Subject: Servo motor for our machining and handling cells

Hello,

We build machining and handling cells, run them in our customers' plants and pay for every repair ourselves. We need an AC servo motor that drives one axis directly, without a gearbox, and carries its own incremental encoder. We expect to use 3,000 a year. It should be a middle-priced product: sound and repairable, with nothing for show.

It must give 0.85 kW: 5.41 N m continuously at 1500 r/min, 16.2 N m for short moves, and a top speed of 3000 r/min. Our drives supply 200 V class three-phase current, 7 A continuous and 21 A peak. They read 2000 lines with index and commutation tracks, and stop when a normally closed overheating contact opens. The cables end in MIL-C-5015 size 20 plugs, seven pins for power and seventeen for the encoder.

The motor bolts to a 130 mm square seat with a 110 H7 register and four M8 bolts on a 145 mm circle. The shaft tip stands 45 mm ahead of that seat. Our couplings have a 16 mm bore with a 5 mm keyway. They load the shaft with 490 N sideways, 12.5 mm back from the tip, and 100 N endways in either direction.

The motor may reach 300 mm behind the seat and 140 mm above the shaft's axis, not counting the cables' plugs. One fitter lifts the motor, so please stay below 13.5 kg. The seat side sees oil, and the rest coolant mist and dust, at 0 to 40 °C; stores go down to -20 °C. There is no cooling air. The machine holds the axis when power is off.

Bearings should run for 20,000 hours. We want to change the encoder with the motor on the machine, the shaft seal without opening the motor, and the bearings on our own bench. Spare motors must stay closed while unplugged.

Regards,
Head of Maintenance

## Design

**What the ratings ask of the machine**

5.41 N m at 157 rad/s is 850 W. At 7 A the motor must give 5.41 / 7 = 0.77 N m per ampere, and 21 A then gives 16.2 N m. The same constant sets the voltage that the motor generates at 3000 r/min, which must stay below the drive's 200 V.

The worst shaft load is 490 N at 32.5 mm ahead of the seat, together with peak torque. There is no cooling air, so all heat leaves through the frame and the mounting face.

**How long a core**

The 130 mm seat fixes the frame's width. I use a 114 mm stator with a 70 mm bore and a core 100 mm long. Each slot holds 15 turns of three 0.85 mm wires, or 1.70 mm² a turn: 4.1 A/mm² at 7 A. With 1.1 kg of copper that makes about 50 W of heat. The housing's sides, 4 × 130 × 200 mm, give 0.10 m² before grooves, so at 10 W/m²K the copper's heat alone warms them by about 48 K.

A 50 mm core would save 50 mm of length. It needs twice the ampere-turns in the same slots, and even with half the copper it makes twice the heat. Length is available, so the long core wins.

**Winding and magnets**

Eight poles and 24 slots give one slot per pole and phase. Each of the twelve coils spans three slots, a full pole, and so links all its flux. Twelve slots with a coil on each tooth would shorten the end turns, but link only 0.87 of the flux and need 15% more turns. I accept end turns 25 mm long, in two tiers with barriers between phases.

With 0.9 T in the gap, a pole carries 2/π × 0.9 × 27.5 × 100 mm² = 1.58 mWb. Sixty turns a phase, less 4% for the stagger described below, give 4.44 × 200 Hz × 60 × 1.58 mWb × 0.96 = 81 V a phase at 3000 r/min, or about 140 V between lines. Torque is 3 × 81 / 314 = 0.77 N m per ampere. Both are estimates until a motor is measured.

The 4 mm NdFeB magnets sit on a 59.9 mm core under a 0.3 mm glass band, which leaves 0.7 mm of air. At 3000 r/min a 16 g magnet pulls with about 50 N, only 0.1 MPa on its glue; the band keeps a loose magnet or chip out of the gap. The core is four identical sintered rings, each turned 3.75° from the last. Together they spread over the 15° slot pitch and cancel the main cogging.

**A housing that grips the stator**

A cast housing with its own flange would save a joint, but needs a large die and a long drafted bore. I take an extruded 6063-T6 section, sawn to 200 mm, bored and tapped. Its grooves add cooling surface at no extra operation. The corners are scooped out so that the mounting bolts pass: the wall stays 8.9 mm from a bolt's axis, enough for a 16 mm washer.

Aluminium outgrows the steel pack by 0.0013 mm/K. The pack is 114.22 mm in a 114 H7 bore, so the least grip of 0.185 mm lasts to about 160 °C. The winding's switches open at 120 °C, and no dowel is needed. The price is stress. I estimate a mean of 146 MPa at -20 °C where the wall is thinnest, 6.2 mm, against a yield of 170 MPa. The grooves there are only 2.5 mm deep and all groove roots are rounded.

**Shaft and bearings**

The given 16 mm end is the weak section, most of all where the 3 mm deep keyway ends. Counted as a 13 mm round bar, it sees 28 MPa in bending (490 N × 12.5 mm) and 38 MPa in shear (16.2 N m), together 71 MPa before notch effects. C45 bar of this size yields at about 305 MPa. Handbook keyway factors on the full 16 mm, 2.1 × 15 MPa in bending and 3 × 20 MPa in shear, make 110 MPa, against about 200 MPa in fatigue.

The bearings stand 189.5 mm apart. The load lies 47 mm ahead of the front one, which carries 490 × 236.5 / 189.5 = 612 N; the rear one carries 122 N. With 100 N endways and the 130 N of the washer described below, the front bearing's equivalent load is 0.56 × 612 + 2 × 230, or about 800 N. A sealed 6205, rated at about 14 kN, then calculates to (14,000 / 800)³ million turns, about 60,000 hours at 1500 r/min. Grease will end its life first.

The front bearing locates the shaft, near the coupling. Its inner ring lies between shoulder and circlip. A steel retainer clamps its outer ring, so it takes 100 N both ways. The rear 6204 slides in its seat against a 130 N wave washer. Over that span, aluminium and steel differ by 0.17 mm for 80 K, which two fixed bearings would have to absorb as load.

**Keeping oil and coolant out**

A 24 × 42 × 7 mm lip seal faces the machine's oil. Its track on the shaft must be hardened, which isn't in the model yet. The seal is pressed in from the pilot face and comes out the same way. O-rings close both housing spigots, the encoder cover and the connector pedestal; gaskets lie under both receptacles. The retainer's screws pass through the front wall, so copper washers seal their heads. Screw-on caps on chains close unplugged connectors.

**Encoder and connections**

An encoder with its own shaft would need a coupling, which adds length and alignment. I buy a sealed hollow-shaft unit, 48 mm across. One M4 screw draws it onto an 8 mm stub, and a flat spring with four legs stops its body from turning yet gives to run-out.

The power receptacle stands on a 26 mm pedestal, which gives its soldered leads room to bend. Phases go to A, B and C, earth to D. Three thermal switches in series, one on each phase, go to E and F. Fourteen thin wires run from the encoder's latching plug to the other receptacle. They lie in folds, so the receptacle lifts 45 mm for a finger to reach the latch.

**Processes at 3,000 a year**

The rear shield, encoder cover and pedestal are die-cast in A380, with draft and with stock only on faces that are machined. The front flange has solid 13 mm corners, so it is gravity die-cast in A356. Laminations are stamped and welded into a pack; insulation is die-cut. The retainer and the encoder's spring are laser-cut, which needs no blanking die. A loose 17 × 4 mm spacer comes stuck behind one mounting hole.

**Assembly and repair**

The wound, varnished stator slides into the housing at 180 °C, up to a shoulder. Pedestal and power leads follow. The rotor, complete with front bearing and flange, goes in from the front, then come the rear shield, seal, encoder and cover.

To change an encoder, the fitter lifts the signal receptacle, unlatches the plug, and takes off the cover and three more screws. Direct current through the winding holds the rotor at the commutation angle while the new unit is tightened. That current first swings the shaft to the angle. The repair instructions, which must come with every motor, must therefore tell the fitter to uncouple the shaft first, since a loosened coupling still drives through its key, and to keep the axis held by the machine throughout.

**Check against the brief**

- Torque, speed and current: the estimates fit 3000 r/min on 200 V. At 7 and 21 A they give 5.4 and 16.2 N m, with nothing to spare, before friction, iron loss and warm magnets; these must be worked out, and turns added to cover them. To be tested, with the temperature rise: at 40 °C copper alone heats the housing to 88 °C, and iron loss must be added.
- Seat, coupling, plugs, encoder signals and overheating contact: met, with a 110 h7 pilot, four 9 mm holes on 145 mm, a 16 h6 end with 5 mm key, 7 and 17 pins, and 2000 lines.
- Stores at -20 °C: a thin margin in the housing, 146 MPa estimated against 170 MPa; the pack's tolerance, 5 MPa per 0.01 mm, must still be added; to be tested.
- Shaft loads: met, 110 MPa at the keyway's end against about 200 MPa.
- Room: met, 268 mm behind the seat and 126 mm above the axis, with the cap on.
- Mass: about 11.5 kg estimated against 13.5 kg; to be weighed.
- Oil, mist and dust: to be tested, once the seal's track is hardened.
- Bearings, 20,000 hours: met for fatigue, 30,000 even at 3000 r/min; grease life to be worked out at running temperature and tested.
- Repairs: seal from outside, met; encoder in place, to be checked: the coupling must come apart with the motor still bolted to its seat, and the cover draws back to 307 mm, so we must ask for room past 300 mm; bearings on the bench, not met yet. Without a guide, which the model that follows lacks, the magnets' hard pull on the rotor can crush fingers between flange and housing. Before release we must work out that pull, and design, try and supply a guide that keeps the rotor centred and checks its travel.
- Closed spares: met by the caps.
- Middle price: not costed.

Weak spots remain. The housing's skin yields once at groove roots and screw ports when it shrinks on; cracking under heat cycles must be worked out. A burnt winding means replacing stator and housing together, or reheating them. The power receptacle must be unsoldered. The 16 mm end won't take the 19 or 22 mm couplings common on this frame. Without power the shaft turns freely.

design.py (build123d, millimetres) builds the pieces and their assembly, and ends with product, the parts list, where each made piece names the folder of its shop programs. Its other words: bodies: what moves as one, the first standing still; joins: how the copies of a body hold; joints: a tree, each at 0 in the pose drawn; flexible: thin and springy; cables: drawn only; order: each copy with the way it comes from, and how far; show: about six seconds of the product at work; stands: false if it is held, hung or bolted down; mounted: what a wall, door or bench holds; part_of: the larger machine; in_place: wound, tied or threaded where it sits; carries: the load of its use; yearly: how many are made in a year; spec: the ratings, loads, sizes and flows of such a product; drives: what moves each axis; tools: tool points with their payload. Part 1 of 2:

FILE: design.py
"""AC servo motor, 0.85 kW, 5.41 N m at 1500 r/min, with a 2000-line incremental encoder.

Pieces that lie about the shaft are built along their own z, which points from the shaft's tip to the
encoder, with y up. A station is a distance behind the mounting face.
"""
from functools import cache
from math import atan2, cos, degrees, radians, sin, sqrt, tan

from build123d import *


# Frame
FRAME = 130
AXIS_HEIGHT = FRAME / 2
BORE = 114  # stator seat and both registers
SPIGOT_D, SPIGOT_L = BORE - 0.08, 7  # f7 in H7
SPIGOT_GROOVE_D, SPIGOT_GROOVE_W, SPIGOT_GROOVE_AT = 110.8, 2.7, 2  # for an O-ring 110 x 2
TIE_R, TIE_ANGLE, TIE_D, TIE_CLEAR = 63, 30, 6, 6.6  # the M6 screws at both ends of the housing
LEAD_IN = 0.5
STOCK, FLANGE_STOCK = 0.6, 1  # on the machined faces of the die castings, and of the gravity-cast flange
DRAFT, FLANGE_DRAFT, CORE_DRAFT = 1.5, 2, 2.5

# Front flange: the mounting face of 130 mm servo motors, pilot 110 h7, four holes of 9 on a circle of 145
FLANGE_T, FLANGE_CORNER = 13, 23
PILOT_D, PILOT_H = 110 - 0.02, 6
BOLT_CIRCLE, BOLT_HOLE = 145, 9
TIE_SINK_D, TIE_SINK = 11, 6.5
RECESS_D, RECESS_DEPTH = 100, 0.5
SEAL_BORE, SEAL_D, SEAL_W, SEAL_AT, SEAL_LEAD = 24, 42, 7, -4, 1  # pressed in from outside
SEAL_END = SEAL_AT + SEAL_W
SEAL_STOP_D, RELIEF_D, RELIEF = 36, 44, 1  # the bearing's shoulder touches its outer ring only
FRONT_BEARING, FRONT_BEARING_AT = (25, 52, 15, 33.6, 7.94), 7  # 6205: bore, outside, width, inner ring, ball
RETAINER_AT = FRONT_BEARING_AT + FRONT_BEARING[2]
BEARING_PROUD = 0.2  # more than the ring's width may lack; the retainer's ears spring down by it
FLANGE_HUB_D, FLANGE_HUB_END, FLANGE_POCKET_D = 62, RETAINER_AT - BEARING_PROUD, 105
RETAINER_R, RETAINER_ANGLE, RETAINER_SCREWS = 40, 90, 3
RETAINER_SINK_D = 8
RETAINER_SINK, RETAINER_BOSS_D, SEALING_RING_T = 8, 12, 1
RETAINER_T, RETAINER_BORE, RETAINER_D, RETAINER_EAR = 4, 44, 66, 14
RIB_T = 4
SPACER_D, SPACER_T = 17, 4

# Housing
HOUSING_L = 200
SCALLOP_AT, SCALLOP_R = 40, 17
GROOVE_W, GROOVE_DEPTH, GROOVE_PITCH, FIRST_GROOVE = 4, 4, 8, 10
FIRST_GROOVE_DEPTH, GROOVE_ROOT_R = 2.5, 1.5  # the grooves beside the plain bands are shallower, and all roots round, for the shrink fit
SIDE_GROOVES, TOP_GROOVES = 4, 2  # on each side of the middle; the underside is like the top
PROFILE_R = 0.5
EXTRUDED_BORE, PORT_D, TIE_THREAD, STATOR_STOP_L = 112, 5, 16, 3
NAMEPLATE, NAMEPLATE_AT = (74, 42), 105
LABEL, LABEL_AT = (29, 14), 190
FOIL_T, FOIL_CORNER = 0.2, 2

# Rear shield
SHIELD_AT, SHIELD_T, SHIELD_SIZE = FLANGE_T + HOUSING_L, 4, 129
REAR_BEARING, WAVE_GAP = (20, 47, 14, 28.6, 7.94), 2  # 6204
REAR_BEARING_AT = SHIELD_AT - WAVE_GAP - REAR_BEARING[2]
REAR_SEAT_D, SHIELD_HUB_D, SHIELD_HUB_L, SHIELD_HOLE, SHIELD_RIM_D = 47.025, 55, 17, 18, 106  # the seat is G7, so that the ring slides
COVER_SPIGOT_D, COVER_SPIGOT_BORE, COVER_SPIGOT_L = 83.9, 78, 6
COVER_GROOVE_D, COVER_GROOVE_W, COVER_GROOVE_AT = 81.6, 2, 2  # for an O-ring 81 x 1.5
POST_R, POST_D, POST_H = 35, 7.5, COVER_SPIGOT_L

# Encoder cover
COVER_AT, COVER_L, COVER_DRAFT = SHIELD_AT + SHIELD_T, 51, 0.75
COVER_RING_D, COVER_RING_T = 109, 9.5
COVER_CORE_D = 86
END_RECESS_D, END_RECESS = 48, 0.8
COVER_ROOM_D, COVER_WALL, COVER_SEAT_D, COVER_SEAT_L = 79, 3, 84, 6.5
RING_POCKET_R, RING_POCKET_W, RING_POCKET_ARC, RING_POCKET_DEPTH = 48.3, 6, 60, 6
FINS, FIN_PITCH, FIN_TIP_R, FIN_ROOT, FIN_TIP = 5, 8, 52.5, 4.4, 2.4
LOBE, LOBE_R, VALLEY_R = (25.5, 42), 4.5, 10
LOBE_PIN, LOBE_PIN_D, LOBE_PIN_L = (24.3, 40.5), 7, 34
COVER_SCREW_R, COVER_SCREW_ANGLE, COVER_HOLE_D, COVER_SINK_D = 50, 45, 3.3, 6.8
BOSS_TOP, BOSS_SIZE, BOSS_BLEND_R = 66, 38.5, 4.5
BOSS_BORE = (30, 32, 10)  # length, width and corner

# Connectors: MIL-C-5015 box receptacles of shell size 20, thread 1 1/4-18 UNEF
POWER_AT, SIGNAL_AT = 187.5, 239
SHELL_FLANGE, SHELL_CORNER, SHELL_T, SHELL_HOLES = 38.1, 4.5, 3.2, 29.4
BARREL_D, BARREL_H, BARREL_PITCH, BARREL_BORE = 31.75, 19, 1.41, 27
SHELL_BACK_D, SHELL_BACK_L, CUP_L = 28.6, 7, 4
POWER_PIN_R, POWER_KEY, SIGNAL_KEY = 7, 180, 0  # the polarising keys stand at these angles from the rear
CAP_D, CAP_H, CAP_TOP, CAP_FLUTES = 38, 12, 26, 72
RIVET_D, RIVET_NECK, RIVET_HEAD = 4, 2.5, 8
CHAIN_W, CHAIN_T, CHAIN_EYE = 6.2, 0.8, 8.6
GASKET_T, GASKET_GAP = 1, 0.8
SHELL_WASHER_T, FLOOR_WASHER_T, LUG_T = 0.8, 1.2, 0.8  # DIN 127 M3, DIN 7980 M4, ring terminal
PEDESTAL_BASE, PEDESTAL_H = (42, 40), 26
PEDESTAL_ROOM, PEDESTAL_FLOOR, PEDESTAL_SCREW_R, EARTH_AT, LEAD_HOLE = 32, 4, 11.5, (8.8, 8.8), 12
EARTH_PAD_D, EARTH_PAD = 7.6, 1  # faced and left bare
BASE_GROOVE_D, BASE_GROOVE_W, BASE_GROOVE = 32, 2.7, 1.5  # for an O-ring 32 x 2
POWER_Z = FRAME + PEDESTAL_H + GASKET_GAP + SHELL_T
SIGNAL_Z = AXIS_HEIGHT + BOSS_TOP + GASKET_GAP + SHELL_T
CHAIN_Z = CAP_TOP + RIVET_NECK - CHAIN_T / 2
POWER_CHAIN = [(8, 4, CHAIN_Z), (21, 4, CHAIN_Z), (22.5, -1, 17), (22.5, -2, 6), (23, -3, -5), (23.5, 2, -15), (24, 10, -23),
               (22.5, 21, -26), (14, 23.5, -19), (7.5, 23, -10), (1, 23, -1), (-8, 22, 1.5)]
SIGNAL_CHAIN = [(1.5, 9, CHAIN_Z), (4, 21, CHAIN_Z), (3, 22.5, 17), (7, 22.5, 5), (9.5, 23, -6), (7, 28, -16), (10, 34, -25),
                (4, 38, -34), (-7, 38, -33), (-7, 34, -23), (-9, 30, -11), (-8, 30, 0), (-16, 24, 1.5)]

# Stator: 24 slots, twelve coils of 15 turns over three slots each, four to a phase, in star
STACK_AT, SHEETS, SHEET_T = 55, 200, 0.5
STACK_L = SHEETS * SHEET_T
# The housing, 114 H7, is shrunk on at 180 C. Aluminium gains 0.0013 mm/K on the core, so the least grip of 0.185 lasts to 160 C
SHRINK_FIT = 0.22
STATOR_D, STATOR_BORE, SLOTS = BORE + SHRINK_FIT, 70, 24
SLOT_MOUTH, SLOT_SHOULDER, SLOT_BOTTOM, TOOTH_W = 2.2, 36.2, 49.5, 5
SLOT_ANGLE, COIL_SPAN = 360 / SLOTS, 3
WELDS, WELD_GROOVE_R, WELD_GROOVE = 6, 3, 1.5  # behind every fourth tooth; the seams stay below the fit
LINER_T, LINER_CUFF = 0.25, 2.5
WEDGE_T, WEDGE_CENTRE, WEDGE_LAP = 0.35, 38.15, 4.5  # a U whose round back lies in the slot's mouth; its lap with the liner is the creepage path to the iron
COILS = SLOTS // 2
WINDING_TURN = SLOT_ANGLE / 2  # a tooth stands on top
OUTER_TURN, INNER_TURN = (50.2, 54.2, 3, 18.5), (37.3, 49.7, 18.75, 25)  # end turns: radii, and distances beyond the core
BARRIER_D, BARRIER_BORE, CROSSING_ARC, CROSSING_H = 111, 72, 2 * SLOT_ANGLE, 24
SWITCH, SWITCH_R, SWITCH_COILS = (12, 7, 3.5), 43.5, (3, 5, 7)  # one on a coil of each phase

# Rotor: eight poles in four staggered rings
MAGNET_BORE, GLUE_LINE = 60, 0.05
CORE_D, CORE_BORE, CORE_LEAD = MAGNET_BORE - 2 * GLUE_LINE, 32, 0.4
POLES, RINGS, MAGNET_T, MAGNET_ARC, STAGGER = 8, 4, 4, 38, 3.75
RING_L, MAGNET_GAP = STACK_L / RINGS, 0.2  # at each end of a magnet
MAGNET_L = RING_L - 2 * MAGNET_GAP
POLE_RIB_W, POLE_RIB_H = 3.4, 1.2
PEG_R, PEG_D, PEG_H, PEG_PLAY, PEG_DRAFT = 24, 6, 1.5, 0.1, 10
BAND_T = 0.3
BALANCE_D, BALANCE_T, BALANCE_BORE = 67, 3, CORE_BORE - 0.05

# Shaft: end 16 h6 with a parallel key to DIN 6885, centre thread M5
SHAFT_D, SHAFT_TIP, SHOULDER_R = 16 - 0.005, -45, 1
KEY_W, KEY_L, KEYWAY_DEPTH, KEY_ANGLE = 5, 25, 3, -35
KEYWAY_W = KEY_W - 0.03  # P9
TIP_THREAD, TAIL_THREAD = (5, 4.2, 12, 16), (4, 3.3, 10, 13)  # size, drill, depth of thread and of hole
TIP_CENTRE_D, TAIL_CENTRE_D = 6.6, 5
CLIP_GROOVE_D, CLIP_GROOVE_W, CLIP_T = 23.9, 1.3, 1.2  # DIN 471
JOURNAL_FIT, CORE_FIT = 0.01, 0.04  # k5 under the bearings, r6 under the core
FRONT_NECK_D, COLLAR_D, COLLAR_L, REAR_NECK_D, TAIL_D = 31, 37, 6, 26, 14
STUB_D, STUB_AT, STUB_L = 7.98, 223, 18  # f6 in the encoder's hollow shaft of 8 H7
CORE_FROM, CORE_TO = STACK_AT - BALANCE_T, STACK_AT + STACK_L + BALANCE_T

# Hollow-shaft encoder of the 48 mm size, measured from the front of its body
ENCODER_AT, ENCODER_D, ENCODER_L = 226, 48, 30
ENCODER_SCREW_R, ENCODER_THREAD = 20.5, (3, 2.5, 7, 8)  # M3: size, drill, depth of thread and of hole
HUB_D, HUB_BORE, HUB_NOSE, HUB_FLOOR, HUB_PLAY = 12, 8, 2.5, 4, 0.1
HUB_RACE_D, HUB_RACE = 18, (2, 12)
SOCKET_AT, SOCKET_FLOOR, SOCKET_DEPTH = 20, 20, 5
WAYS, WAY_PITCH, PLUG = 14, 1.25, (18.75, 3, 7)  # JST GH
LATCH_W, LATCH_T, LATCH_GAP, BARB, BARB_AT = 5, 0.6, 0.9, 0.45, 3.6

# The encoder's spring, measured from the same face
SPRING_T, SPRING_BEND_R, SPRING_BORE, SPRING_D, SPRING_RING_AT = 0.3, 1.2, 50.4, 64, 9
LEG_W, LEG_RELIEF, INNER_LEG, OUTER_LEG = 12, 1, 25.2, 30.7  # to the legs' inner faces
FOOT_END, SPRING_SLOT_W, SPRING_SWING = 3.3, 3.4, 3


def polar(radius, angle):
    return radius * cos(radians(angle)), radius * sin(radians(angle))


def circle_of(radius, count, start=0):
    return [polar(radius, start + 360 * k / count) for k in range(count)]


def rise(height, angle):
    """How far a drafted wall leans over its height."""
    return height * tan(radians(angle))


TIES = circle_of(TIE_R, 4, TIE_ANGLE)
BOLTS = circle_of(BOLT_CIRCLE / 2, 4, 45)
RETAINER_HOLES = circle_of(RETAINER_R, RETAINER_SCREWS, RETAINER_ANGLE)
COVER_HOLES = circle_of(COVER_SCREW_R, 4, COVER_SCREW_ANGLE)
POSTS = circle_of(POST_R, 2)
PEDESTAL_HOLES = circle_of(PEDESTAL_SCREW_R, 4) + [EARTH_AT]
SHELL_CORNERS = [(i * SHELL_HOLES / 2, j * SHELL_HOLES / 2) for i, j in ((1, 1), (1, -1), (-1, -1), (-1, 1))]  # the last holds the chain
SPRING_HOLES = circle_of(ENCODER_SCREW_R, 2, 90)
# Insert 20-15: seen on the pins, A to F run clockwise from the key, which lies between F and A
POWER_PINS = {letter: polar(POWER_PIN_R, POWER_KEY - 60 * (k + 0.5)) for k, letter in enumerate("ABCDEF")} | {"G": (0, 0)}
SIGNAL_PINS = [(0, 0)] + circle_of(4.8, 5, 90) + circle_of(9.6, 11, 90)
BASE = (Align.CENTER, Align.CENTER, Align.MIN)
TOP = (Align.CENTER, Align.CENTER, Align.MAX)


def section(points):
    """Half of a turned section, from (radius, z) points, to be revolved about z."""
    with BuildSketch(Plane.XZ) as sketch:
        with BuildLine():
            Polyline(*points, close=True)
        make_face()
    return sketch.sketch


def blended(points):
    """A turned section; a third number rounds that corner."""
    with BuildSketch() as sketch:
        with BuildLine():
            Polyline(*[point[:2] for point in points], close=True)
        make_face()
        for r, z, radius in (point for point in points if len(point) == 3):
            fillet(sketch.vertices().sort_by_distance((r, z, 0))[0], radius)
    return Plane.XZ * sketch.sketch


def ring(bore, outside, start, end):
    return section([(bore / 2, start), (outside / 2, start), (outside / 2, end), (bore / 2, end)])


def tapped(size, drill, thread_depth, drill_depth):
    """A blind tapped hole below z = 0, with the drill's point."""
    with BuildPart() as hole:
        revolve(section([(0, 0), (size / 2, 0), (size / 2, -thread_depth), (drill / 2, -thread_depth), (drill / 2, -drill_depth),
                         (0, -drill_depth - rise(drill / 2, 20))]), Axis.Z)
    return hole.part


def scalloped(size):
    """The frame's outline: a square whose corners are scooped out for the mounting bolts."""
    with BuildSketch() as outline:
        Rectangle(size, size)
        with GridLocations(2 * SCALLOP_AT + FRAME / 2, 2 * SCALLOP_AT + FRAME / 2, 2, 2):
            RectangleRounded(FRAME / 2, FRAME / 2, SCALLOP_R, mode=Mode.SUBTRACT)
    return outline.sketch


# ---------------------------------------------------------------- housing and castings

@cache
def housing_profile():
    grooves = [side * (FIRST_GROOVE + k * GROOVE_PITCH) for k in range(SIDE_GROOVES) for side in (1, -1)]
    with BuildSketch() as profile:
        add(scalloped(FRAME))
        for places, depth in ((grooves[:2], FIRST_GROOVE_DEPTH), (grooves[2:], GROOVE_DEPTH)):
            with Locations([(side * FRAME / 2, y) for y in places for side in (1, -1)]):
                RectangleRounded(2 * depth, GROOVE_W, GROOVE_ROOT_R, mode=Mode.SUBTRACT)
        with Locations([(x, side * FRAME / 2) for x in grooves[-2 * TOP_GROOVES:] for side in (1, -1)]):
            RectangleRounded(GROOVE_W, 2 * GROOVE_DEPTH, GROOVE_ROOT_R, mode=Mode.SUBTRACT)
        fillet([v for v in profile.vertices() if max(abs(v.X), abs(v.Y)) > FRAME / 2 - 0.1], PROFILE_R)
        Circle(EXTRUDED_BORE / 2, mode=Mode.SUBTRACT)
        with Locations(TIES):
            Circle(PORT_D / 2, mode=Mode.SUBTRACT)
    return profile.sketch


STATOR_SEAT_L = STACK_AT + STACK_L - FLANGE_T
REGISTER_L = HOUSING_L - STATOR_SEAT_L - STATOR_STOP_L  # bored on past the end turns, to keep the wall from them
HOUSING_MOUTH = [(BORE / 2 + LEAD_IN, 0), (BORE / 2, 1.5)]  # leads the O-ring in


def make_housing():
    with BuildPart() as housing:
        extrude(housing_profile(), HOUSING_L)
        revolve(section([(0, 0), *HOUSING_MOUTH, (BORE / 2, STATOR_SEAT_L), (0, STATOR_SEAT_L)]), Axis.Z, mode=Mode.SUBTRACT)
        revolve(section([(r, HOUSING_L - z) for r, z in [(0, 0), *HOUSING_MOUTH, (BORE / 2, REGISTER_L), (0, REGISTER_L)]]), Axis.Z, mode=Mode.SUBTRACT)
        with Locations([(x, y, z) for x, y in TIES for z in (TIE_THREAD / 2, HOUSING_L - TIE_THREAD / 2)]):
            Cylinder(TIE_D / 2, TIE_THREAD, mode=Mode.SUBTRACT)
        with BuildSketch(Plane((0, FRAME / 2, POWER_AT - FLANGE_T), x_dir=(0, 0, 1), z_dir=(0, 1, 0))):
            Circle(LEAD_HOLE / 2)
            with Locations(PEDESTAL_HOLES):
                Circle(4 / 2)  # M4
        extrude(amount=-FRAME / 4, mode=Mode.SUBTRACT)
    return housing.part


@cache
def flange_casting():
    stock, draft = FLANGE_STOCK, FLANGE_DRAFT
    front, face, back = -PILOT_H - stock, -stock, FLANGE_T + stock
    pilot, spigot, pocket, hub = PILOT_D / 2 + stock, SPIGOT_D / 2 + stock, FLANGE_POCKET_D / 2, FLANGE_HUB_D / 2
    rim, top = FLANGE_T + SPIGOT_L + stock, FLANGE_HUB_END + stock
    seat, seal, stop = (d / 2 - stock for d in (FRONT_BEARING[1], SEAL_D, SEAL_STOP_D))
    shoulder, step = FRONT_BEARING_AT + stock, SEAL_END - stock
    with BuildPart() as casting:
        with BuildSketch(Plane.XY.offset(back)):
            RectangleRounded(FRAME, FRAME, FLANGE_CORNER)
        extrude(amount=face - back, taper=draft)
        Cylinder(pocket + 1, 2 * FRAME, mode=Mode.SUBTRACT)
        revolve(blended([(pilot, front), (pilot + rise(PILOT_H, draft), face, 1), (pilot + 3, face), (pilot + 4.5, back), (spigot + rise(SPIGOT_L, draft), back, 1),
                         (spigot, rim), (pocket, rim), (pocket - rise(rim, CORE_DRAFT), 0, 2), (hub + rise(top, CORE_DRAFT), 0, 2), (hub, top),
                         (seat, top), (seat - rise(top - shoulder, draft), shoulder, 1.5), (stop, shoulder), (stop - 0.25, step),
                         (seal - rise(step - front, draft), step, 1.5), (seal, front)]), Axis.Z)
        with BuildSketch(Plane.XY.offset(FLANGE_T)):  # ribs
            with PolarLocations((hub + pocket) / 2, 2 * RETAINER_SCREWS, RETAINER_ANGLE):
                Rectangle(pocket - hub + 2, RIB_T)
        extrude(amount=-FLANGE_T - 0.5, taper=-draft)
        fillet(casting.edges(Select.NEW), 1.5)
        with BuildSketch(Plane.XY.offset(-0.5)):  # bosses under the retainer
            with PolarLocations(RETAINER_R - 3, RETAINER_SCREWS, RETAINER_ANGLE):
                SlotCenterToCenter(6, RETAINER_BOSS_D + 1)
        extrude(amount=top + 0.5, taper=draft)
        fillet([edge for edge in casting.edges(Select.NEW) if edge.is_interior], 1.5)
    return casting.part


FLANGE_FRONT = [(PILOT_D / 2 - LEAD_IN, -PILOT_H), (PILOT_D / 2, LEAD_IN - PILOT_H), (PILOT_D / 2, 0)]
FLANGE_SPIGOT = [(SPIGOT_D / 2 - LEAD_IN, FLANGE_T + SPIGOT_L), (SPIGOT_D / 2, FLANGE_T + SPIGOT_L - LEAD_IN), (SPIGOT_D / 2, FLANGE_T)]
FLANGE_BORE = [(FRONT_BEARING[1] / 2 + LEAD_IN, FLANGE_HUB_END), (FRONT_BEARING[1] / 2, FLANGE_HUB_END - LEAD_IN), (FRONT_BEARING[1] / 2, FRONT_BEARING_AT),
               (RELIEF_D / 2, FRONT_BEARING_AT), (RELIEF_D / 2, FRONT_BEARING_AT - RELIEF), (SEAL_STOP_D / 2, FRONT_BEARING_AT - RELIEF), (SEAL_STOP_D / 2, SEAL_END)]
RECESS_AT = RECESS_DEPTH - PILOT_H
FLANGE_SEAL_SEAT = [(RECESS_D / 2 + RECESS_DEPTH, -PILOT_H), (RECESS_D / 2, RECESS_AT), (SEAL_D / 2 + SEAL_LEAD, RECESS_AT), (SEAL_D / 2, RECESS_AT + SEAL_LEAD), (SEAL_D / 2, SEAL_END)]


def make_front_flange():
    groove, inside = FLANGE_T + SPIGOT_GROOVE_AT, FLANGE_POCKET_D / 2 - 2
    with BuildPart() as flange:
        add(flange_casting())
        revolve(section([*FLANGE_FRONT, (FRAME, 0), (FRAME, FLANGE_T), *FLANGE_SPIGOT[::-1], (inside, FLANGE_T + SPIGOT_L), (inside, FLANGE_HUB_END),
                         *FLANGE_BORE, *FLANGE_SEAL_SEAT[::-1]]), Axis.Z, mode=Mode.INTERSECT)
        revolve(ring(SPIGOT_GROOVE_D, FRAME, groove, groove + SPIGOT_GROOVE_W), Axis.Z, mode=Mode.SUBTRACT)
        with Locations(BOLTS):
            Hole(BOLT_HOLE / 2)
        with Locations([Location((x, y, 0), (180, 0, 0)) for x, y in TIES]):
            CounterBoreHole(TIE_CLEAR / 2, TIE_SINK_D / 2, TIE_SINK)
        with Locations([Location((x, y, -PILOT_H), (180, 0, 0)) for x, y in RETAINER_HOLES]):
            CounterBoreHole(4.5 / 2, RETAINER_SINK_D / 2, RETAINER_SINK)
    return flange.part


@cache
def shield_casting():
    face, back, rim, top = -STOCK, SHIELD_T + STOCK, -SPIGOT_L - STOCK, -SHIELD_HUB_L - STOCK
    spigot, room, hub, seat = SPIGOT_D / 2 + STOCK, SHIELD_RIM_D / 2, SHIELD_HUB_D / 2, REAR_SEAT_D / 2 - STOCK
    outer, inner, crest = COVER_SPIGOT_D / 2 + STOCK, COVER_SPIGOT_BORE / 2, SHIELD_T + COVER_SPIGOT_L + STOCK
    with BuildPart() as casting:
        with BuildSketch(Plane.XY.offset(back)) as plate:
            add(scalloped(SHIELD_SIZE))
            fillet([v for v in plate.vertices() if max(abs(v.X), abs(v.Y)) > SHIELD_SIZE / 2 - 0.1], 1)
        extrude(amount=face - back, taper=DRAFT)
        Cylinder(room + 1, FRAME, mode=Mode.SUBTRACT)
        revolve(blended([(spigot, rim), (spigot + rise(SPIGOT_L, DRAFT), face, 0.8), (spigot + 2, face), (spigot + 2, back), (outer + rise(COVER_SPIGOT_L, DRAFT), back, 0.8),
                         (outer, crest), (SHIELD_HOLE / 2, crest), (SHIELD_HOLE / 2, SHIELD_T),
                         (SHIELD_HOLE / 2 + 0.3, face), (seat - rise(SHIELD_HUB_L, DRAFT), face, 0.8), (seat, top), (hub, top),
                         (hub + rise(SHIELD_HUB_L, CORE_DRAFT), 0, 2), (room - rise(SPIGOT_L, CORE_DRAFT), 0, 2), (room, rim)]), Axis.Z)
        with BuildSketch(Plane.XY.offset(0.5)):  # ribs
            with PolarLocations((hub + room) / 2, 4, COVER_SCREW_ANGLE):
                Rectangle(room - hub + 2, RIB_T)
        extrude(amount=-5.5, taper=CORE_DRAFT)
        fillet(casting.edges(Select.NEW), 0.8)
        with BuildSketch(Plane.XY.offset(0.5)):  # bosses for the cover's screws
            with Locations(COVER_HOLES):
                Circle(4)
        extrude(amount=rim - 0.5, taper=CORE_DRAFT)
        with BuildSketch(Plane.XY.offset(crest)) as hollow:  # inside the spigot stand two posts for the encoder's spring
            with Locations(Rot(0, 0, 180 / len(POSTS))):
                Circle(inner)
            with PolarLocations(POST_R + POST_D / 2, len(POSTS)):
                SlotCenterToCenter(POST_D, POST_D, mode=Mode.SUBTRACT)
            fillet([v for v in hollow.vertices() if abs(v.Y) < POST_D and abs(Vector(v.X, v.Y).length - inner) < 0.01], 2)
        extrude(amount=SHIELD_T - crest, taper=CORE_DRAFT, mode=Mode.SUBTRACT)
        fillet([edge for edge in casting.edges(Select.LAST) if abs(edge.center().Z - SHIELD_T) < 0.01 and (edge @ 0).length > SHIELD_HOLE], 1)
    return casting.part


SHIELD_SPIGOT = [(SPIGOT_D / 2 - LEAD_IN, -SPIGOT_L), (SPIGOT_D / 2, LEAD_IN - SPIGOT_L), (SPIGOT_D / 2, 0)]
SHIELD_SEAT = [(REAR_SEAT_D / 2 + LEAD_IN, -SHIELD_HUB_L), (REAR_SEAT_D / 2, LEAD_IN - SHIELD_HUB_L), (REAR_SEAT_D / 2, 0)]
COVER_SPIGOT = [(COVER_SPIGOT_D / 2 - LEAD_IN, SHIELD_T + COVER_SPIGOT_L), (COVER_SPIGOT_D / 2, SHIELD_T + COVER_SPIGOT_L - LEAD_IN), (COVER_SPIGOT_D / 2, SHIELD_T)]
COVER_THREAD, POST_THREAD = (3, 2.5, 7.5, 9), (3, 2.5, 6.5, 8.2)  # M3: size, drill, depth of thread and of hole


def make_rear_shield():
    groove, inside = SHIELD_T + COVER_GROOVE_AT, COVER_SPIGOT_BORE / 2 - 1
    with BuildPart() as shield:
        add(shield_casting())
        revolve(section([*SHIELD_SPIGOT, (FRAME, 0), (FRAME, SHIELD_T), *COVER_SPIGOT[::-1],
                         (1, SHIELD_T + POST_H), (1, 0), *SHIELD_SEAT[::-1], (inside, -SHIELD_HUB_L), (inside, -SPIGOT_L)]), Axis.Z, mode=Mode.INTERSECT)
        revolve(ring(SPIGOT_GROOVE_D, FRAME, -SPIGOT_GROOVE_AT - SPIGOT_GROOVE_W, -SPIGOT_GROOVE_AT), Axis.Z, mode=Mode.SUBTRACT)
        revolve(ring(COVER_GROOVE_D, FRAME, groove, groove + COVER_GROOVE_W), Axis.Z, mode=Mode.SUBTRACT)
        with Locations(TIES):
            Hole(TIE_CLEAR / 2)
        cover_hole, post_hole = tapped(*COVER_THREAD), tapped(*POST_THREAD)
        with Locations([(x, y, SHIELD_T) for x, y in COVER_HOLES]):
            add(cover_hole, mode=Mode.SUBTRACT)
        with Locations([(x, y, SHIELD_T + POST_H) for x, y in POSTS]):
            add(post_hole, mode=Mode.SUBTRACT)
    return shield.part


def cover_profile(inset):
    """Five fins on each side, between lobes that flank a valley over each screw; inset is what the draft has taken."""
    half_gap, middle = (LOBE[1] - LOBE[0]) / sqrt(2), (LOBE[0] + LOBE[1]) / sqrt(2)
    valley = polar(middle + sqrt((LOBE_R + VALLEY_R) ** 2 - half_gap ** 2), 45)
    flank, core = LOBE[0] - LOBE_R + inset, COVER_CORE_D / 2 - inset
    with BuildSketch() as corner:
        Polygon((flank, flank), (LOBE[1], flank), LOBE[::-1], valley, LOBE, (flank, LOBE[1]), align=None)
        with Locations(LOBE, LOBE[::-1]):
            Circle(LOBE_R - inset)
        with Locations(valley):
            Circle(VALLEY_R + inset, mode=Mode.SUBTRACT)
    with BuildSketch() as fins:
        for k in range(FINS):
            x, wide, narrow = (k - FINS // 2) * FIN_PITCH, FIN_ROOT / 2 - inset, FIN_TIP / 2 - inset
            root, tip = sqrt((core - 2) ** 2 - x * x), sqrt(FIN_TIP_R ** 2 - x * x) - inset
            Polygon((x - wide, root), (x + wide, root), (x + narrow, tip), (x - narrow, tip), align=None)
        fillet([v for v in fins.vertices() if Vector(v).length > FIN_TIP_R - 2], FIN_TIP / 2 - 0.15 - inset)
    with BuildSketch() as profile:
        with Locations(Rot(0, 0, 45)):
            Circle(core)
        with PolarLocations(0, 4):
            add(corner.sketch)
            add(fins.sketch)
        fillet([v for v in profile.vertices() if abs(Vector(v).length - core) < 0.01], 0.8 + inset)
    return profile.sketch


def boss_blend(inset):
    """The boss runs out into the lobes beside it."""
    x = BOSS_SIZE / 2 + BOSS_BLEND_R
    y = LOBE[1] + sqrt((LOBE_R + BOSS_BLEND_R) ** 2 - (LOBE[0] - x) ** 2)
    side = [(LOBE[0], LOBE[1] - 2 * LOBE_R), LOBE, (x, y)]
    with BuildSketch() as blend:
        Polygon(*side, *[(-u, v) for u, v in side[::-1]], align=None)
        with Locations((x, y), (-x, y)):
            Circle(BOSS_BLEND_R + inset + 0.05, mode=Mode.SUBTRACT)
    return blend.sketch


BOSS_AT = SIGNAL_AT - COVER_AT


@cache
def cover_outside():
    half, near, far = BOSS_SIZE / 2, BOSS_AT - BOSS_SIZE / 2, BOSS_AT + BOSS_SIZE / 2
    front, rear = half - rise(COVER_RING_T - near, DRAFT), half - rise(far - COVER_RING_T, COVER_DRAFT)
    high, foot = BOSS_TOP + STOCK, LOBE[1] - 6
    with BuildPart() as outside:
        revolve(section([(0, -STOCK), (COVER_RING_D / 2 - rise(COVER_RING_T + STOCK, DRAFT), -STOCK), (COVER_RING_D / 2, COVER_RING_T), (0, COVER_RING_T)]), Axis.Z)
        loft([Plane.XY.offset(z) * cover_profile(rise(z - COVER_RING_T, COVER_DRAFT)) for z in (COVER_RING_T, COVER_L)], ruled=True)
        with BuildSketch(Plane.XZ.offset(-foot)) as boss:
            Polygon((front, near), (half, COVER_RING_T), (rear, far), (-rear, far), (-half, COVER_RING_T), (-front, near), align=None)
            fillet(boss.vertices().group_by(Axis.Y)[-1], SHELL_CORNER)
            fillet(boss.vertices().group_by(Axis.Y)[0], 3.5)
        extrude(amount=foot - high - 0.5)
        with BuildSketch(Plane.YZ):  # draft on the stock of the boss's face
            Polygon((high + 0.2, near - 1), (high + 0.45, COVER_RING_T), (high - 0.1, far + 1), (high + 2, far + 1), (high + 2, near - 1), align=None)
        extrude(amount=BOSS_SIZE, both=True, mode=Mode.SUBTRACT)
        loft([Plane.XY.offset(z) * boss_blend(rise(z - COVER_RING_T, COVER_DRAFT)) for z in (COVER_RING_T, far - SHELL_CORNER)], ruled=True)
        with Locations((0, 0, COVER_L)):
            Cone(END_RECESS_D / 2 - rise(END_RECESS, 20), END_RECESS_D / 2, END_RECESS, align=TOP, mode=Mode.SUBTRACT)
    return outside.part


def cover_room():
    depth, seat, step, inside = COVER_L - COVER_WALL, COVER_SEAT_D / 2 - STOCK, COVER_SEAT_L - STOCK, COVER_ROOM_D / 2 + 0.5
    with BuildPart() as room:
        revolve(blended([(0, -STOCK), (seat + rise(COVER_SEAT_L, DRAFT), -STOCK), (seat, step, 0.6), (inside, step), (inside - rise(depth - step, 1.3), depth, 2), (0, depth)]), Axis.Z)
    return room.part


BOSS_FACE = Plane((0, BOSS_TOP, BOSS_AT), x_dir=(0, 0, 1), z_dir=(0, 1, 0))


def boss_core():
    with BuildPart() as core:
        with BuildSketch(BOSS_FACE.offset(2)):
            RectangleRounded(*BOSS_BORE)
        extrude(amount=COVER_ROOM_D / 2 - BOSS_TOP - 7, taper=DRAFT)
    return core.part


def cover_pins():  # they core out the two lobes that the boss runs into
    with BuildPart() as pins:
        with BuildSketch(Plane.XY.offset(-STOCK)):
            with Locations([(side * LOBE_PIN[0], LOBE_PIN[1]) for side in (1, -1)]):
                Circle(LOBE_PIN_D / 2)
        extrude(amount=LOBE_PIN_L + STOCK, taper=2)
    return pins.part


def cover_sinks():
    """The screw holes are cast with their countersinks, for ISO 10642 M3."""
    with BuildPart() as hole:
        revolve(section([(0, -STOCK), (COVER_HOLE_D / 2, -STOCK), (COVER_HOLE_D / 2 + 0.3, COVER_RING_T - (COVER_SINK_D - COVER_HOLE_D) / 2 + 0.3),
                         (COVER_SINK_D / 2, COVER_RING_T), (0, COVER_RING_T)]), Axis.Z)
    return Part() + [Pos(x, y) * hole.part for x, y in COVER_HOLES]


@cache
def cover_casting():
    with BuildPart() as casting:
        add(cover_outside())
        add(cover_room(), mode=Mode.SUBTRACT)
        add(boss_core(), mode=Mode.SUBTRACT)
        with BuildSketch(Plane.XY.offset(-STOCK)):  # the ring is cored out between its screws
            for middle in range(0, 360, 90):
                SlotArc(Edge.make_circle(RING_POCKET_R, start_angle=middle - RING_POCKET_ARC / 2, end_angle=middle + RING_POCKET_ARC / 2), RING_POCKET_W)
        extrude(amount=RING_POCKET_DEPTH + STOCK, taper=4, mode=Mode.SUBTRACT)
        add(cover_pins(), mode=Mode.SUBTRACT)
        add(cover_sinks(), mode=Mode.SUBTRACT)
    return casting.part


COVER_SEAT = [(COVER_SEAT_D / 2 + LEAD_IN, 0), (COVER_SEAT_D / 2, 1.2), (COVER_SEAT_D / 2, COVER_SEAT_L)]
SHELL_THREAD = (3, 2.5, 6.5, 8.5)  # M3: size, drill, depth of thread and of hole


def make_encoder_cover():
    with BuildPart() as cover:
        add(cover_casting())
        revolve(section([(0, -2), (FRAME, -2), (FRAME, 0), *COVER_SEAT, (0, COVER_SEAT_L)]), Axis.Z, mode=Mode.SUBTRACT)
        with BuildSketch(BOSS_FACE):
            Rectangle(2 * BOSS_SIZE, 2 * BOSS_SIZE)
        extrude(amount=3, mode=Mode.SUBTRACT)
        hole = tapped(*SHELL_THREAD)
        with Locations([BOSS_FACE.location * Pos(x, y) for x, y in SHELL_CORNERS]):
            add(hole, mode=Mode.SUBTRACT)
    return cover.part


@cache
def pedestal_casting():
    top = PEDESTAL_H + STOCK
    with BuildPart() as casting:
        with BuildSketch(Plane.XY.offset(-STOCK)):
            RectangleRounded(*PEDESTAL_BASE, SHELL_CORNER)
        with BuildSketch(Plane.XY.offset(top)):
            RectangleRounded(SHELL_FLANGE, SHELL_FLANGE, SHELL_CORNER)
        loft(ruled=True)
        with BuildSketch(Plane.XY.offset(top)) as room:
            Rectangle(PEDESTAL_ROOM, PEDESTAL_ROOM)
            with Locations(SHELL_CORNERS):
                Circle(3.2, mode=Mode.SUBTRACT)
            fillet(room.vertices(), 1.5)
        extrude(amount=PEDESTAL_FLOOR - top, taper=DRAFT, mode=Mode.SUBTRACT)
        fillet(casting.edges(Select.LAST).group_by(Axis.Z)[0], 0.5)
        with Locations((*EARTH_AT, PEDESTAL_FLOOR)):
            Cone(EARTH_PAD_D / 2 + 0.1, EARTH_PAD_D / 2, EARTH_PAD + STOCK, align=BASE)
        with Locations((0, 0, -STOCK)):
            Cone(LEAD_HOLE / 2 - STOCK, LEAD_HOLE / 2 - STOCK + 0.3, PEDESTAL_FLOOR + STOCK, align=BASE, mode=Mode.SUBTRACT)
    return casting.part


def make_pedestal():
    with BuildPart() as pedestal:
        add(pedestal_casting())
        Box(FRAME, FRAME, PEDESTAL_H, align=BASE, mode=Mode.INTERSECT)
        revolve(ring(BASE_GROOVE_D, BASE_GROOVE_D + 2 * BASE_GROOVE_W, 0, BASE_GROOVE), Axis.Z, mode=Mode.SUBTRACT)
        with Locations((*EARTH_AT, PEDESTAL_FLOOR + EARTH_PAD)):
            Cylinder(EARTH_PAD_D / 2 + 0.2, 2 * STOCK, align=BASE, mode=Mode.SUBTRACT)
        Hole(LEAD_HOLE / 2)
        with Locations(PEDESTAL_HOLES):
            Hole(4.5 / 2)
        hole = tapped(*SHELL_THREAD)
        with Locations([(x, y, PEDESTAL_H) for x, y in SHELL_CORNERS]):
            add(hole, mode=Mode.SUBTRACT)
    return pedestal.part


def make_retainer():
    with BuildPart() as retainer:
        with BuildSketch() as outline:
            with Locations(Rot(0, 0, RETAINER_ANGLE)):
                Circle(RETAINER_D / 2)
            with PolarLocations(RETAINER_R / 2, RETAINER_SCREWS, RETAINER_ANGLE):
                SlotCenterToCenter(RETAINER_R, RETAINER_EAR)
            fillet([v for v in outline.vertices() if abs(Vector(v).length - RETAINER_D / 2) < 0.01], 5)
            Circle(RETAINER_BORE / 2, mode=Mode.SUBTRACT)
        extrude(amount=RETAINER_T)
        with Locations(RETAINER_HOLES):
            Hole(4 / 2)  # M4
    return retainer.part


def make_spacer():
    with BuildPart() as spacer:
        Cylinder(SPACER_D / 2, SPACER_T, align=BASE)
        chamfer(spacer.edges().sort_by(Axis.Z)[-1], LEAD_IN)
        Hole(BOLT_HOLE / 2)
    return spacer.part


def foil(size):
    with BuildPart() as sheet:
        with BuildSketch():
            RectangleRounded(*size, FOIL_CORNER)
        extrude(amount=FOIL_T)
    return sheet.part


def make_nameplate():
    return foil(NAMEPLATE)


def make_label():
    return foil(LABEL)


# ---------------------------------------------------------------- stator

def slot_half(radius, inset=0):
    """Half the width of a slot between its parallel-sided teeth."""
    return rise(radius, SLOT_ANGLE / 2) - (TOOTH_W / 2 + inset) / cos(radians(SLOT_ANGLE / 2))


SLOT_CENTRE = (SLOT_BOTTOM + TOOTH_W / 2) / (1 + sin(radians(SLOT_ANGLE / 2)))  # of its round bottom
SLOT_R = SLOT_BOTTOM - SLOT_CENTRE


def slot_room(inset, start):
    """The slot from radius start to its bottom, smaller by inset at its flanks and bottom."""
    x, y = polar(SLOT_R - inset, 90 + SLOT_ANGLE / 2)
    with BuildSketch() as room:
        with BuildLine():
            Polyline((SLOT_CENTRE + x, y), (start, slot_half(start, inset)), (start, -slot_half(start, inset)), (SLOT_CENTRE + x, -y))
            ThreePointArc((SLOT_CENTRE + x, -y), (SLOT_BOTTOM - inset, 0), (SLOT_CENTRE + x, y))
        make_face()
    return room.sketch


WELD_GROOVES = circle_of(STATOR_D / 2 + WELD_GROOVE_R - WELD_GROOVE, WELDS, SLOT_ANGLE / 2)


def make_stator_lamination():
    slot = slot_room(0, SLOT_SHOULDER)
    with BuildPart() as lamination:
        with BuildSketch():
            Circle(STATOR_D / 2)
            Circle(STATOR_BORE / 2, mode=Mode.SUBTRACT)
            with PolarLocations(0, SLOTS):
                add(slot, mode=Mode.SUBTRACT)
            with PolarLocations(SLOT_SHOULDER, SLOTS):
                Rectangle(4, SLOT_MOUTH, mode=Mode.SUBTRACT)
            with Locations(WELD_GROOVES):
                Circle(WELD_GROOVE_R, mode=Mode.SUBTRACT)
        extrude(amount=SHEET_T)
    return lamination.part


LINER_FROM, LINER_L = SLOT_SHOULDER, STACK_L + 2 * LINER_CUFF  # its legs lap the wedge


def make_slot_liner():
    with BuildPart() as liner:
        extrude(slot_room(0, LINER_FROM), LINER_L)
        extrude(slot_room(LINER_T, LINER_FROM), LINER_L, mode=Mode.SUBTRACT)
    return liner.part


WEDGE_R, WEDGE_TIP = WEDGE_CENTRE * sin(radians(SLOT_ANGLE / 2)) - TOOTH_W / 2 - LINER_T, SLOT_SHOULDER + WEDGE_LAP


def wedge_room(inset):
    """What the slot wedge takes of the lined slot, smaller by inset at its back and legs."""
    half, (x, y) = slot_half(WEDGE_TIP, LINER_T + inset), polar(WEDGE_R - inset, 90 + SLOT_ANGLE / 2)
    with BuildSketch() as room:
        with BuildLine():
            Polyline((WEDGE_CENTRE + x, -y), (WEDGE_TIP, -half), (WEDGE_TIP, half), (WEDGE_CENTRE + x, y))
            ThreePointArc((WEDGE_CENTRE + x, y), (WEDGE_CENTRE - WEDGE_R + inset, 0), (WEDGE_CENTRE + x, -y))
        make_face()
    return room.sketch


def make_slot_wedge():
    with BuildPart() as wedge:
        extrude(wedge_room(0), LINER_L)
        extrude(wedge_room(WEDGE_T), LINER_L, mode=Mode.SUBTRACT)
    return wedge.part


def coil(turn):
    """Two sides in slots a pole apart, joined at both ends of the core by an end turn."""
    inner, outer, near, far = turn
    side, span = slot_room(LINER_T, WEDGE_TIP) + wedge_room(WEDGE_T), COIL_SPAN * SLOT_ANGLE
    margin = degrees(atan2(slot_half(SLOT_BOTTOM, LINER_T), SLOT_BOTTOM))
    with BuildPart() as winding:
        with BuildSketch(Plane.XY.offset(0.5 - far)):
            with PolarLocations(0, 2, 0, span, endpoint=True):
                add(side)
        extrude(amount=STACK_L + 2 * far - 1)
        for z in (-(near + far) / 2, STACK_L + (near + far) / 2):
            with BuildSketch(Plane.XZ.rotated((0, 0, -margin))):
                with Locations(((inner + outer) / 2, z)):
                    RectangleRounded(outer - inner, far - near, 1.8)
            revolve(axis=Axis.Z, revolution_arc=span + 2 * margin)
            if inner > SLOT_BOTTOM:  # the outer tier is bent back over the yoke
                with Locations((0, 0, z)), PolarLocations(SLOT_BOTTOM - 1, 2, 0, span, endpoint=True):
                    Box(8, 5.6, far - near - 2)
    return winding.part


def make_outer_coil():
    return coil(OUTER_TURN)


def make_inner_coil():
    return coil(INNER_TURN)


CROSSING_ANGLE = COIL_SPAN * SLOT_ANGLE / 2  # the middle of an outer end turn, where two inner coils leave their slots


def make_phase_barrier():
    """It lies between the two tiers: its rim covers the outer end turns, its tongues their legs. The inner coils rise through the notches."""
    with BuildSketch() as notch:
        Circle(OUTER_TURN[0])
        Polygon((0, 0), polar(FRAME, -CROSSING_ARC / 2), polar(FRAME, CROSSING_ARC / 2), align=None, mode=Mode.INTERSECT)
    with BuildPart() as barrier:
        with BuildSketch():
            Circle(BARRIER_D / 2)
            Circle(BARRIER_BORE / 2, mode=Mode.SUBTRACT)
            with PolarLocations(0, COILS // 2, CROSSING_ANGLE):
                add(notch.sketch, mode=Mode.SUBTRACT)
        extrude(amount=LINER_T)
    return barrier.part


CROSSING_SPAN = CROSSING_ARC - 0.5


def make_crossing_barrier():
    """It stands on the core and lines the inside of an outer end turn, up through the phase barrier's notch."""
    with BuildPart() as barrier:
        with BuildSketch(Plane.XZ.rotated((0, 0, -CROSSING_SPAN / 2))):
            with Locations((OUTER_TURN[0] - LINER_T / 2, 0)):
                Rectangle(LINER_T, CROSSING_H)
        revolve(axis=Axis.Z, revolution_arc=CROSSING_SPAN)
    return barrier.part


def make_thermal_switch():
    with BuildPart() as switch:
        Box(*SWITCH, align=BASE)
        fillet(switch.edges().filter_by(Axis.X), 1)
    return switch.part


# ---------------------------------------------------------------- rotor

FRONT_JOURNAL, REAR_JOURNAL, CORE_SEAT = FRONT_BEARING[0] + JOURNAL_FIT, REAR_BEARING[0] + JOURNAL_FIT, CORE_BORE + CORE_FIT
REAR_JOURNAL_END, SHAFT_END = REAR_BEARING_AT + REAR_BEARING[2] + 1, STUB_AT + STUB_L
SHAFT_FRONT = [(SHAFT_D, SHAFT_TIP, 0.7), (SEAL_BORE, -PILOT_H, 1), (FRONT_JOURNAL, SEAL_END, 0.6), (FRONT_NECK_D, RETAINER_AT, 0.3),
               (COLLAR_D, CORE_FROM - COLLAR_L, 0.5)]  # diameter, station of its shoulder, chamfer: from the tip
SHAFT_REAR = [(STUB_D, SHAFT_END, 0.3), (TAIL_D, STUB_AT, 0.5), (REAR_JOURNAL, REAR_JOURNAL_END, 0.5), (REAR_NECK_D, REAR_BEARING_AT, 0.3),
              (CORE_SEAT, CORE_TO + 2, 1), (COLLAR_D, CORE_FROM, 0.3)]  # the same from the tail


def stepped(steps, way):
    """The (radius, z) outline of chamfered steps that grow along way."""
    points = []
    for d, z, edge in steps:
        last, foot = points[-1][0] if points else 0, d / 2 - edge
        points += [(last, z)] * bool(points) + [(foot, z)] if foot > last else [(last, z + way * (last - foot))]
        points += [(d / 2, z + way * edge)]
    return points


def make_shaft():
    front = stepped(SHAFT_FRONT, 1)
    front[2] += (SHOULDER_R,)
    with BuildPart() as shaft:
        revolve(blended([(0, SHAFT_TIP), *front, *stepped(SHAFT_REAR, -1)[::-1], (0, SHAFT_END)]), Axis.Z)
        revolve(ring(CLIP_GROOVE_D, COLLAR_D, FRONT_BEARING_AT - CLIP_GROOVE_W, FRONT_BEARING_AT), Axis.Z, mode=Mode.SUBTRACT)
        tip_hole, tail_hole = tapped(*TIP_THREAD), tapped(*TAIL_THREAD)
        with Locations(Location((0, 0, SHAFT_TIP), (180, 0, 0))):
            add(tip_hole, mode=Mode.SUBTRACT)
        with Locations((0, 0, SHAFT_END)):
            add(tail_hole, mode=Mode.SUBTRACT)
        with Locations((0, 0, SHAFT_TIP)):  # centre holes
            Cone(TIP_CENTRE_D / 2, 0, rise(TIP_CENTRE_D / 2, 60), align=BASE, mode=Mode.SUBTRACT)
        with Locations((0, 0, SHAFT_END)):
            Cone(0, TAIL_CENTRE_D / 2, rise(TAIL_CENTRE_D / 2, 60), align=TOP, mode=Mode.SUBTRACT)
        with BuildSketch(Plane.YZ.offset(SHAFT_D / 2 - KEYWAY_DEPTH)):
            with Locations((0, SHAFT_TIP)):
                SlotOverall(2 * KEY_L + 0.1, KEYWAY_W, rotation=90)
        extrude(amount=KEY_W, mode=Mode.SUBTRACT)
    return shaft.part


def washer(bore, outside, thickness):
    with BuildPart() as disc:
        Cylinder(outside / 2, thickness, align=BASE)
        Hole(bore / 2)
    return disc.part


def core_outline():
    """A rib stands in each gap between two magnets."""
    with BuildSketch() as outline:
        with Locations(Rot(0, 0, (MAGNET_ARC - 360 / POLES) / 2)):
            Circle(CORE_D / 2)
        with PolarLocations(CORE_D / 2, POLES, (MAGNET_ARC - 360 / POLES) / 2):
            RectangleRounded(2 * POLE_RIB_H, POLE_RIB_W, 0.4)
    return outline.sketch


def core_pegs(play=0):
    """Two pegs below z = 0; with play, the pockets that take them."""
    with BuildPart() as pegs:
        with BuildSketch():
            with PolarLocations(PEG_R, 2):
                Circle((PEG_D + play) / 2)
        extrude(amount=-PEG_H - 3 * play, taper=PEG_DRAFT)
    return pegs.part


def core_mouth():
    """The bore's lead-in at z = 0; it ends in a land, so that the punch has no feather edge."""
    land = CORE_BORE / 2 + 0.2
    return [(land + CORE_LEAD, 0), (land, CORE_LEAD)]


def make_rotor_core():
    """One of the four rings of the core. Its pockets lie one stagger ahead of its pegs, and so clock the next ring."""
    mouth, pegs, pockets = [*core_mouth(), (CORE_BORE / 2, CORE_LEAD)], core_pegs(), core_pegs(PEG_PLAY)
    with BuildPart() as core:
        extrude(core_outline(), RING_L)
        revolve(section([(0, 0), *mouth, *[(r, RING_L - z) for r, z in mouth[::-1]], (0, RING_L)]), Axis.Z, mode=Mode.SUBTRACT)
        add(pegs)
        with Locations(Location((0, 0, RING_L), (0, 0, STAGGER))):
            add(pockets, mode=Mode.SUBTRACT)
    return core.part


BALANCE_SEAT = [(BALANCE_BORE / 2 + CORE_LEAD, 0), (BALANCE_BORE / 2, CORE_LEAD), (BALANCE_BORE / 2, BALANCE_T)]
PEG_HOLE = PEG_D + 0.3


def make_balance_plate():
    with BuildPart() as plate:
        revolve(section([*BALANCE_SEAT, (BALANCE_D / 2, BALANCE_T), (BALANCE_D / 2, 0)]), Axis.Z)
        with PolarLocations(PEG_R, 2):
            Hole(PEG_HOLE / 2)
    return plate.part


def make_magnet():
    with BuildPart() as magnet:
        revolve(ring(MAGNET_BORE, MAGNET_BORE + 2 * MAGNET_T, 0, MAGNET_L), Axis.Z, MAGNET_ARC)
    return magnet.part


def make_rotor_band():
    return washer(MAGNET_BORE + 2 * MAGNET_T, MAGNET_BORE + 2 * (MAGNET_T + BAND_T), STACK_L)

def make_key():
    with BuildPart() as key:
        with BuildSketch(Plane.YZ):
            SlotOverall(2 * KEY_L, KEY_W, rotation=90)
            Rectangle(KEY_W, KEY_L, align=(Align.CENTER, Align.MIN), mode=Mode.INTERSECT)
        extrude(amount=KEY_W)
        chamfer(key.faces().sort_by(Axis.X)[-1].edges(), 0.25)
    return key.part


# ---------------------------------------------------------------- encoder

HUB_SEAT = SHAFT_END - ENCODER_AT  # the floor of the hollow shaft lies on the stub's end
SOCKET = Plane((0, SOCKET_FLOOR, SOCKET_AT), x_dir=(1, 0, 0), z_dir=(0, 1, 0))  # it looks up, into the cover's boss
LATCH_AT = PLUG[1] / 2 + LATCH_GAP


def make_encoder_body():
    """The sealed case, with a keyed socket in its side."""
    hub, race, (front, rear) = HUB_D / 2 + HUB_PLAY, HUB_RACE_D / 2 + 0.02, HUB_RACE
    with BuildPart() as body:
        revolve(section([(hub, 0), (ENCODER_D / 2, 0), (ENCODER_D / 2, ENCODER_L), (hub, ENCODER_L), (hub, rear + 0.02), (race, rear + 0.02),
                         (race, front - 0.02), (hub, front - 0.02)]), Axis.Z)
        chamfer(body.edges().filter_by(GeomType.CIRCLE).group_by(SortBy.RADIUS)[-1], LEAD_IN)
        hole = tapped(*ENCODER_THREAD)
        with Locations([Location((x, y, 0), (180, 0, 0)) for x, y in SPRING_HOLES]):
            add(hole, mode=Mode.SUBTRACT)
        with BuildSketch(SOCKET):
            Rectangle(PLUG[0] + 3, 2 * LATCH_AT + 4)
        extrude(amount=SOCKET_DEPTH)
        with Locations(SOCKET):
            Box(PLUG[0] + 0.1, PLUG[1] + 0.1, SOCKET_DEPTH, align=BASE, mode=Mode.SUBTRACT)
            with Locations((0, (LATCH_AT + LATCH_T) / 2)):  # the latch's way, and the window that it catches in
                Box(LATCH_W + 0.1, LATCH_AT + LATCH_T + 0.1, SOCKET_DEPTH, align=BASE, mode=Mode.SUBTRACT)
                Box(LATCH_W + 0.1, LATCH_AT + LATCH_T + 2 * BARB + 0.2, BARB_AT + 0.03, align=BASE, mode=Mode.SUBTRACT)
    return body.part


def make_encoder_hub():
    """A blind hollow shaft, which one screw draws onto the stub at the commutation angle."""
    bore, hub, race, (front, rear), seat = HUB_BORE / 2, HUB_D / 2, HUB_RACE_D / 2, HUB_RACE, HUB_SEAT + HUB_FLOOR
    with BuildPart() as shaft:
        revolve(section([(bore + LEAD_IN, -HUB_NOSE), (hub, -HUB_NOSE), (hub, front), (race, front), (race, rear), (hub, rear), (hub, ENCODER_L), (bore, ENCODER_L),
                         (bore, seat), (0, seat), (0, HUB_SEAT), (bore, HUB_SEAT), (bore, LEAD_IN - HUB_NOSE)]), Axis.Z)
        Hole(4.5 / 2)
    return shaft.part


def make_encoder_plug():
    face = LATCH_AT + LATCH_T
    with BuildPart() as plug:
        Box(*PLUG, align=BASE)
        with BuildSketch(Plane.YZ):
            Polygon((0, 0), (face, 0), (face, BARB_AT - 1.2), (face + BARB, BARB_AT), (face, BARB_AT), (face, PLUG[2] + 1), (LATCH_AT, PLUG[2] + 1),
                    (LATCH_AT, LATCH_T), (0, LATCH_T), align=None)
        extrude(amount=LATCH_W / 2, both=True)
    return plug.part


OUTER_FOOT_AT = COVER_AT + POST_H - ENCODER_AT
INNER_ROOT, OUTER_ROOT = INNER_LEG + SPRING_T + SPRING_BEND_R, OUTER_LEG - SPRING_BEND_R  # where the legs leave the ring


def spring_ring():
    with BuildSketch() as outline:
        Circle(SPRING_D / 2)
        Rectangle(2 * OUTER_ROOT - LEG_RELIEF, SPRING_D, mode=Mode.INTERSECT)
        Circle(SPRING_BORE / 2, mode=Mode.SUBTRACT)
        RectangleRounded(LEG_W + 2 * LEG_RELIEF, 2 * INNER_ROOT + LEG_RELIEF, 0.45, mode=Mode.SUBTRACT)
    return outline.sketch


def spring_leg(root, leg, foot_at, toe):
    """A leg seen edge on, as (distance from the axis, z): from the ring at root, forward at leg, and along its foot to toe."""
    way, top = (1 if toe > root else -1), SPRING_RING_AT + SPRING_T
    near, far = (leg, leg + SPRING_T)[::way]
    outside = SPRING_BEND_R + SPRING_T
    return [(root, SPRING_RING_AT), (near, SPRING_RING_AT, SPRING_BEND_R), (near, foot_at, outside), (toe, foot_at), (toe, foot_at + SPRING_T),
            (far, foot_at + SPRING_T, SPRING_BEND_R), (far, top, outside), (root, top)]


def spring_slot(angle):
    with BuildSketch() as slot:
        SlotArc(Edge.make_circle(POST_R, start_angle=angle - SPRING_SWING, end_angle=angle + SPRING_SWING), SPRING_SLOT_W)
    return slot.sketch


def make_encoder_spring():
    """The encoder's torque arm, which is not meant to press: a ring with two legs to the encoder and two, a quarter turn on, to the shield.
    Each pair bends across its flat and the ring gives along the shaft, so that only turning is held. The slots trim the commutation angle."""
    with BuildPart() as outer:
        extrude(blended(spring_leg(OUTER_ROOT - LEG_RELIEF, OUTER_LEG, OUTER_FOOT_AT, POST_R + FOOT_END)), LEG_W / 2, both=True)
        extrude(spring_slot(0), 2 * OUTER_FOOT_AT, mode=Mode.SUBTRACT)
    with BuildPart() as inner:
        extrude(blended(spring_leg(INNER_ROOT + LEG_RELIEF, INNER_LEG, -SPRING_T, ENCODER_SCREW_R - FOOT_END)), LEG_W / 2, both=True)
        with Locations((ENCODER_SCREW_R, 0)):
            Hole(3.2 / 2)
    with BuildPart() as spring:
        extrude(Plane.XY.offset(SPRING_RING_AT) * spring_ring(), SPRING_T)
        with PolarLocations(0, 2):
            add(outer.part)
        with PolarLocations(0, 2, 90):
            add(inner.part)
    return spring.part


# ---------------------------------------------------------------- connectors

def receptacle(pins, pin_d, key_angle):
    """A box receptacle with its insert, pins and solder cups; z = 0 is the top of its flange."""
    back = -SHELL_T - SHELL_BACK_L
    with BuildPart() as shell:
        with BuildSketch():
            RectangleRounded(SHELL_FLANGE, SHELL_FLANGE, SHELL_CORNER)
            with Locations(SHELL_CORNERS):
                Circle(3.2 / 2, mode=Mode.SUBTRACT)
        extrude(amount=-SHELL_T)
        crests = [point for k in range(1, 9) for point in ((BARREL_D / 2, (k + 0.1) * BARREL_PITCH), (BARREL_D / 2 - 0.7, (k + 0.5) * BARREL_PITCH), (BARREL_D / 2, (k + 0.9) * BARREL_PITCH))]
        revolve(section([(0, back), (SHELL_BACK_D / 2, back), (SHELL_BACK_D / 2, 0), (BARREL_D / 2, 0), *crests, (BARREL_D / 2, BARREL_H - 0.7),
                         (BARREL_D / 2 - 0.7, BARREL_H), (BARREL_BORE / 2, BARREL_H), (BARREL_BORE / 2, 4), (0, 4)]), Axis.Z)
        with Locations(Rot(0, 0, key_angle) * Pos(BARREL_BORE / 2, 0, 4)):  # polarising key
            Box(2.4, 2, 13, align=BASE)
        with Locations([(x, y, back - CUP_L) for x, y in pins]):
            Cylinder(pin_d / 2, 14 - back + CUP_L, align=BASE)
    return shell.part


def make_power_receptacle():
    return receptacle(POWER_PINS.values(), 2.4, POWER_KEY)


def make_signal_receptacle():
    return receptacle(SIGNAL_PINS, 1.6, SIGNAL_KEY)


def make_shell_gasket():
    with BuildPart() as gasket:
        with BuildSketch():
            RectangleRounded(SHELL_FLANGE, SHELL_FLANGE, SHELL_CORNER)
            Circle(SHELL_BACK_D / 2 + 0.2, mode=Mode.SUBTRACT)
            with Locations(SHELL_CORNERS):
                Circle(3.2 / 2, mode=Mode.SUBTRACT)
        extrude(amount=GASKET_T)
    return gasket.part
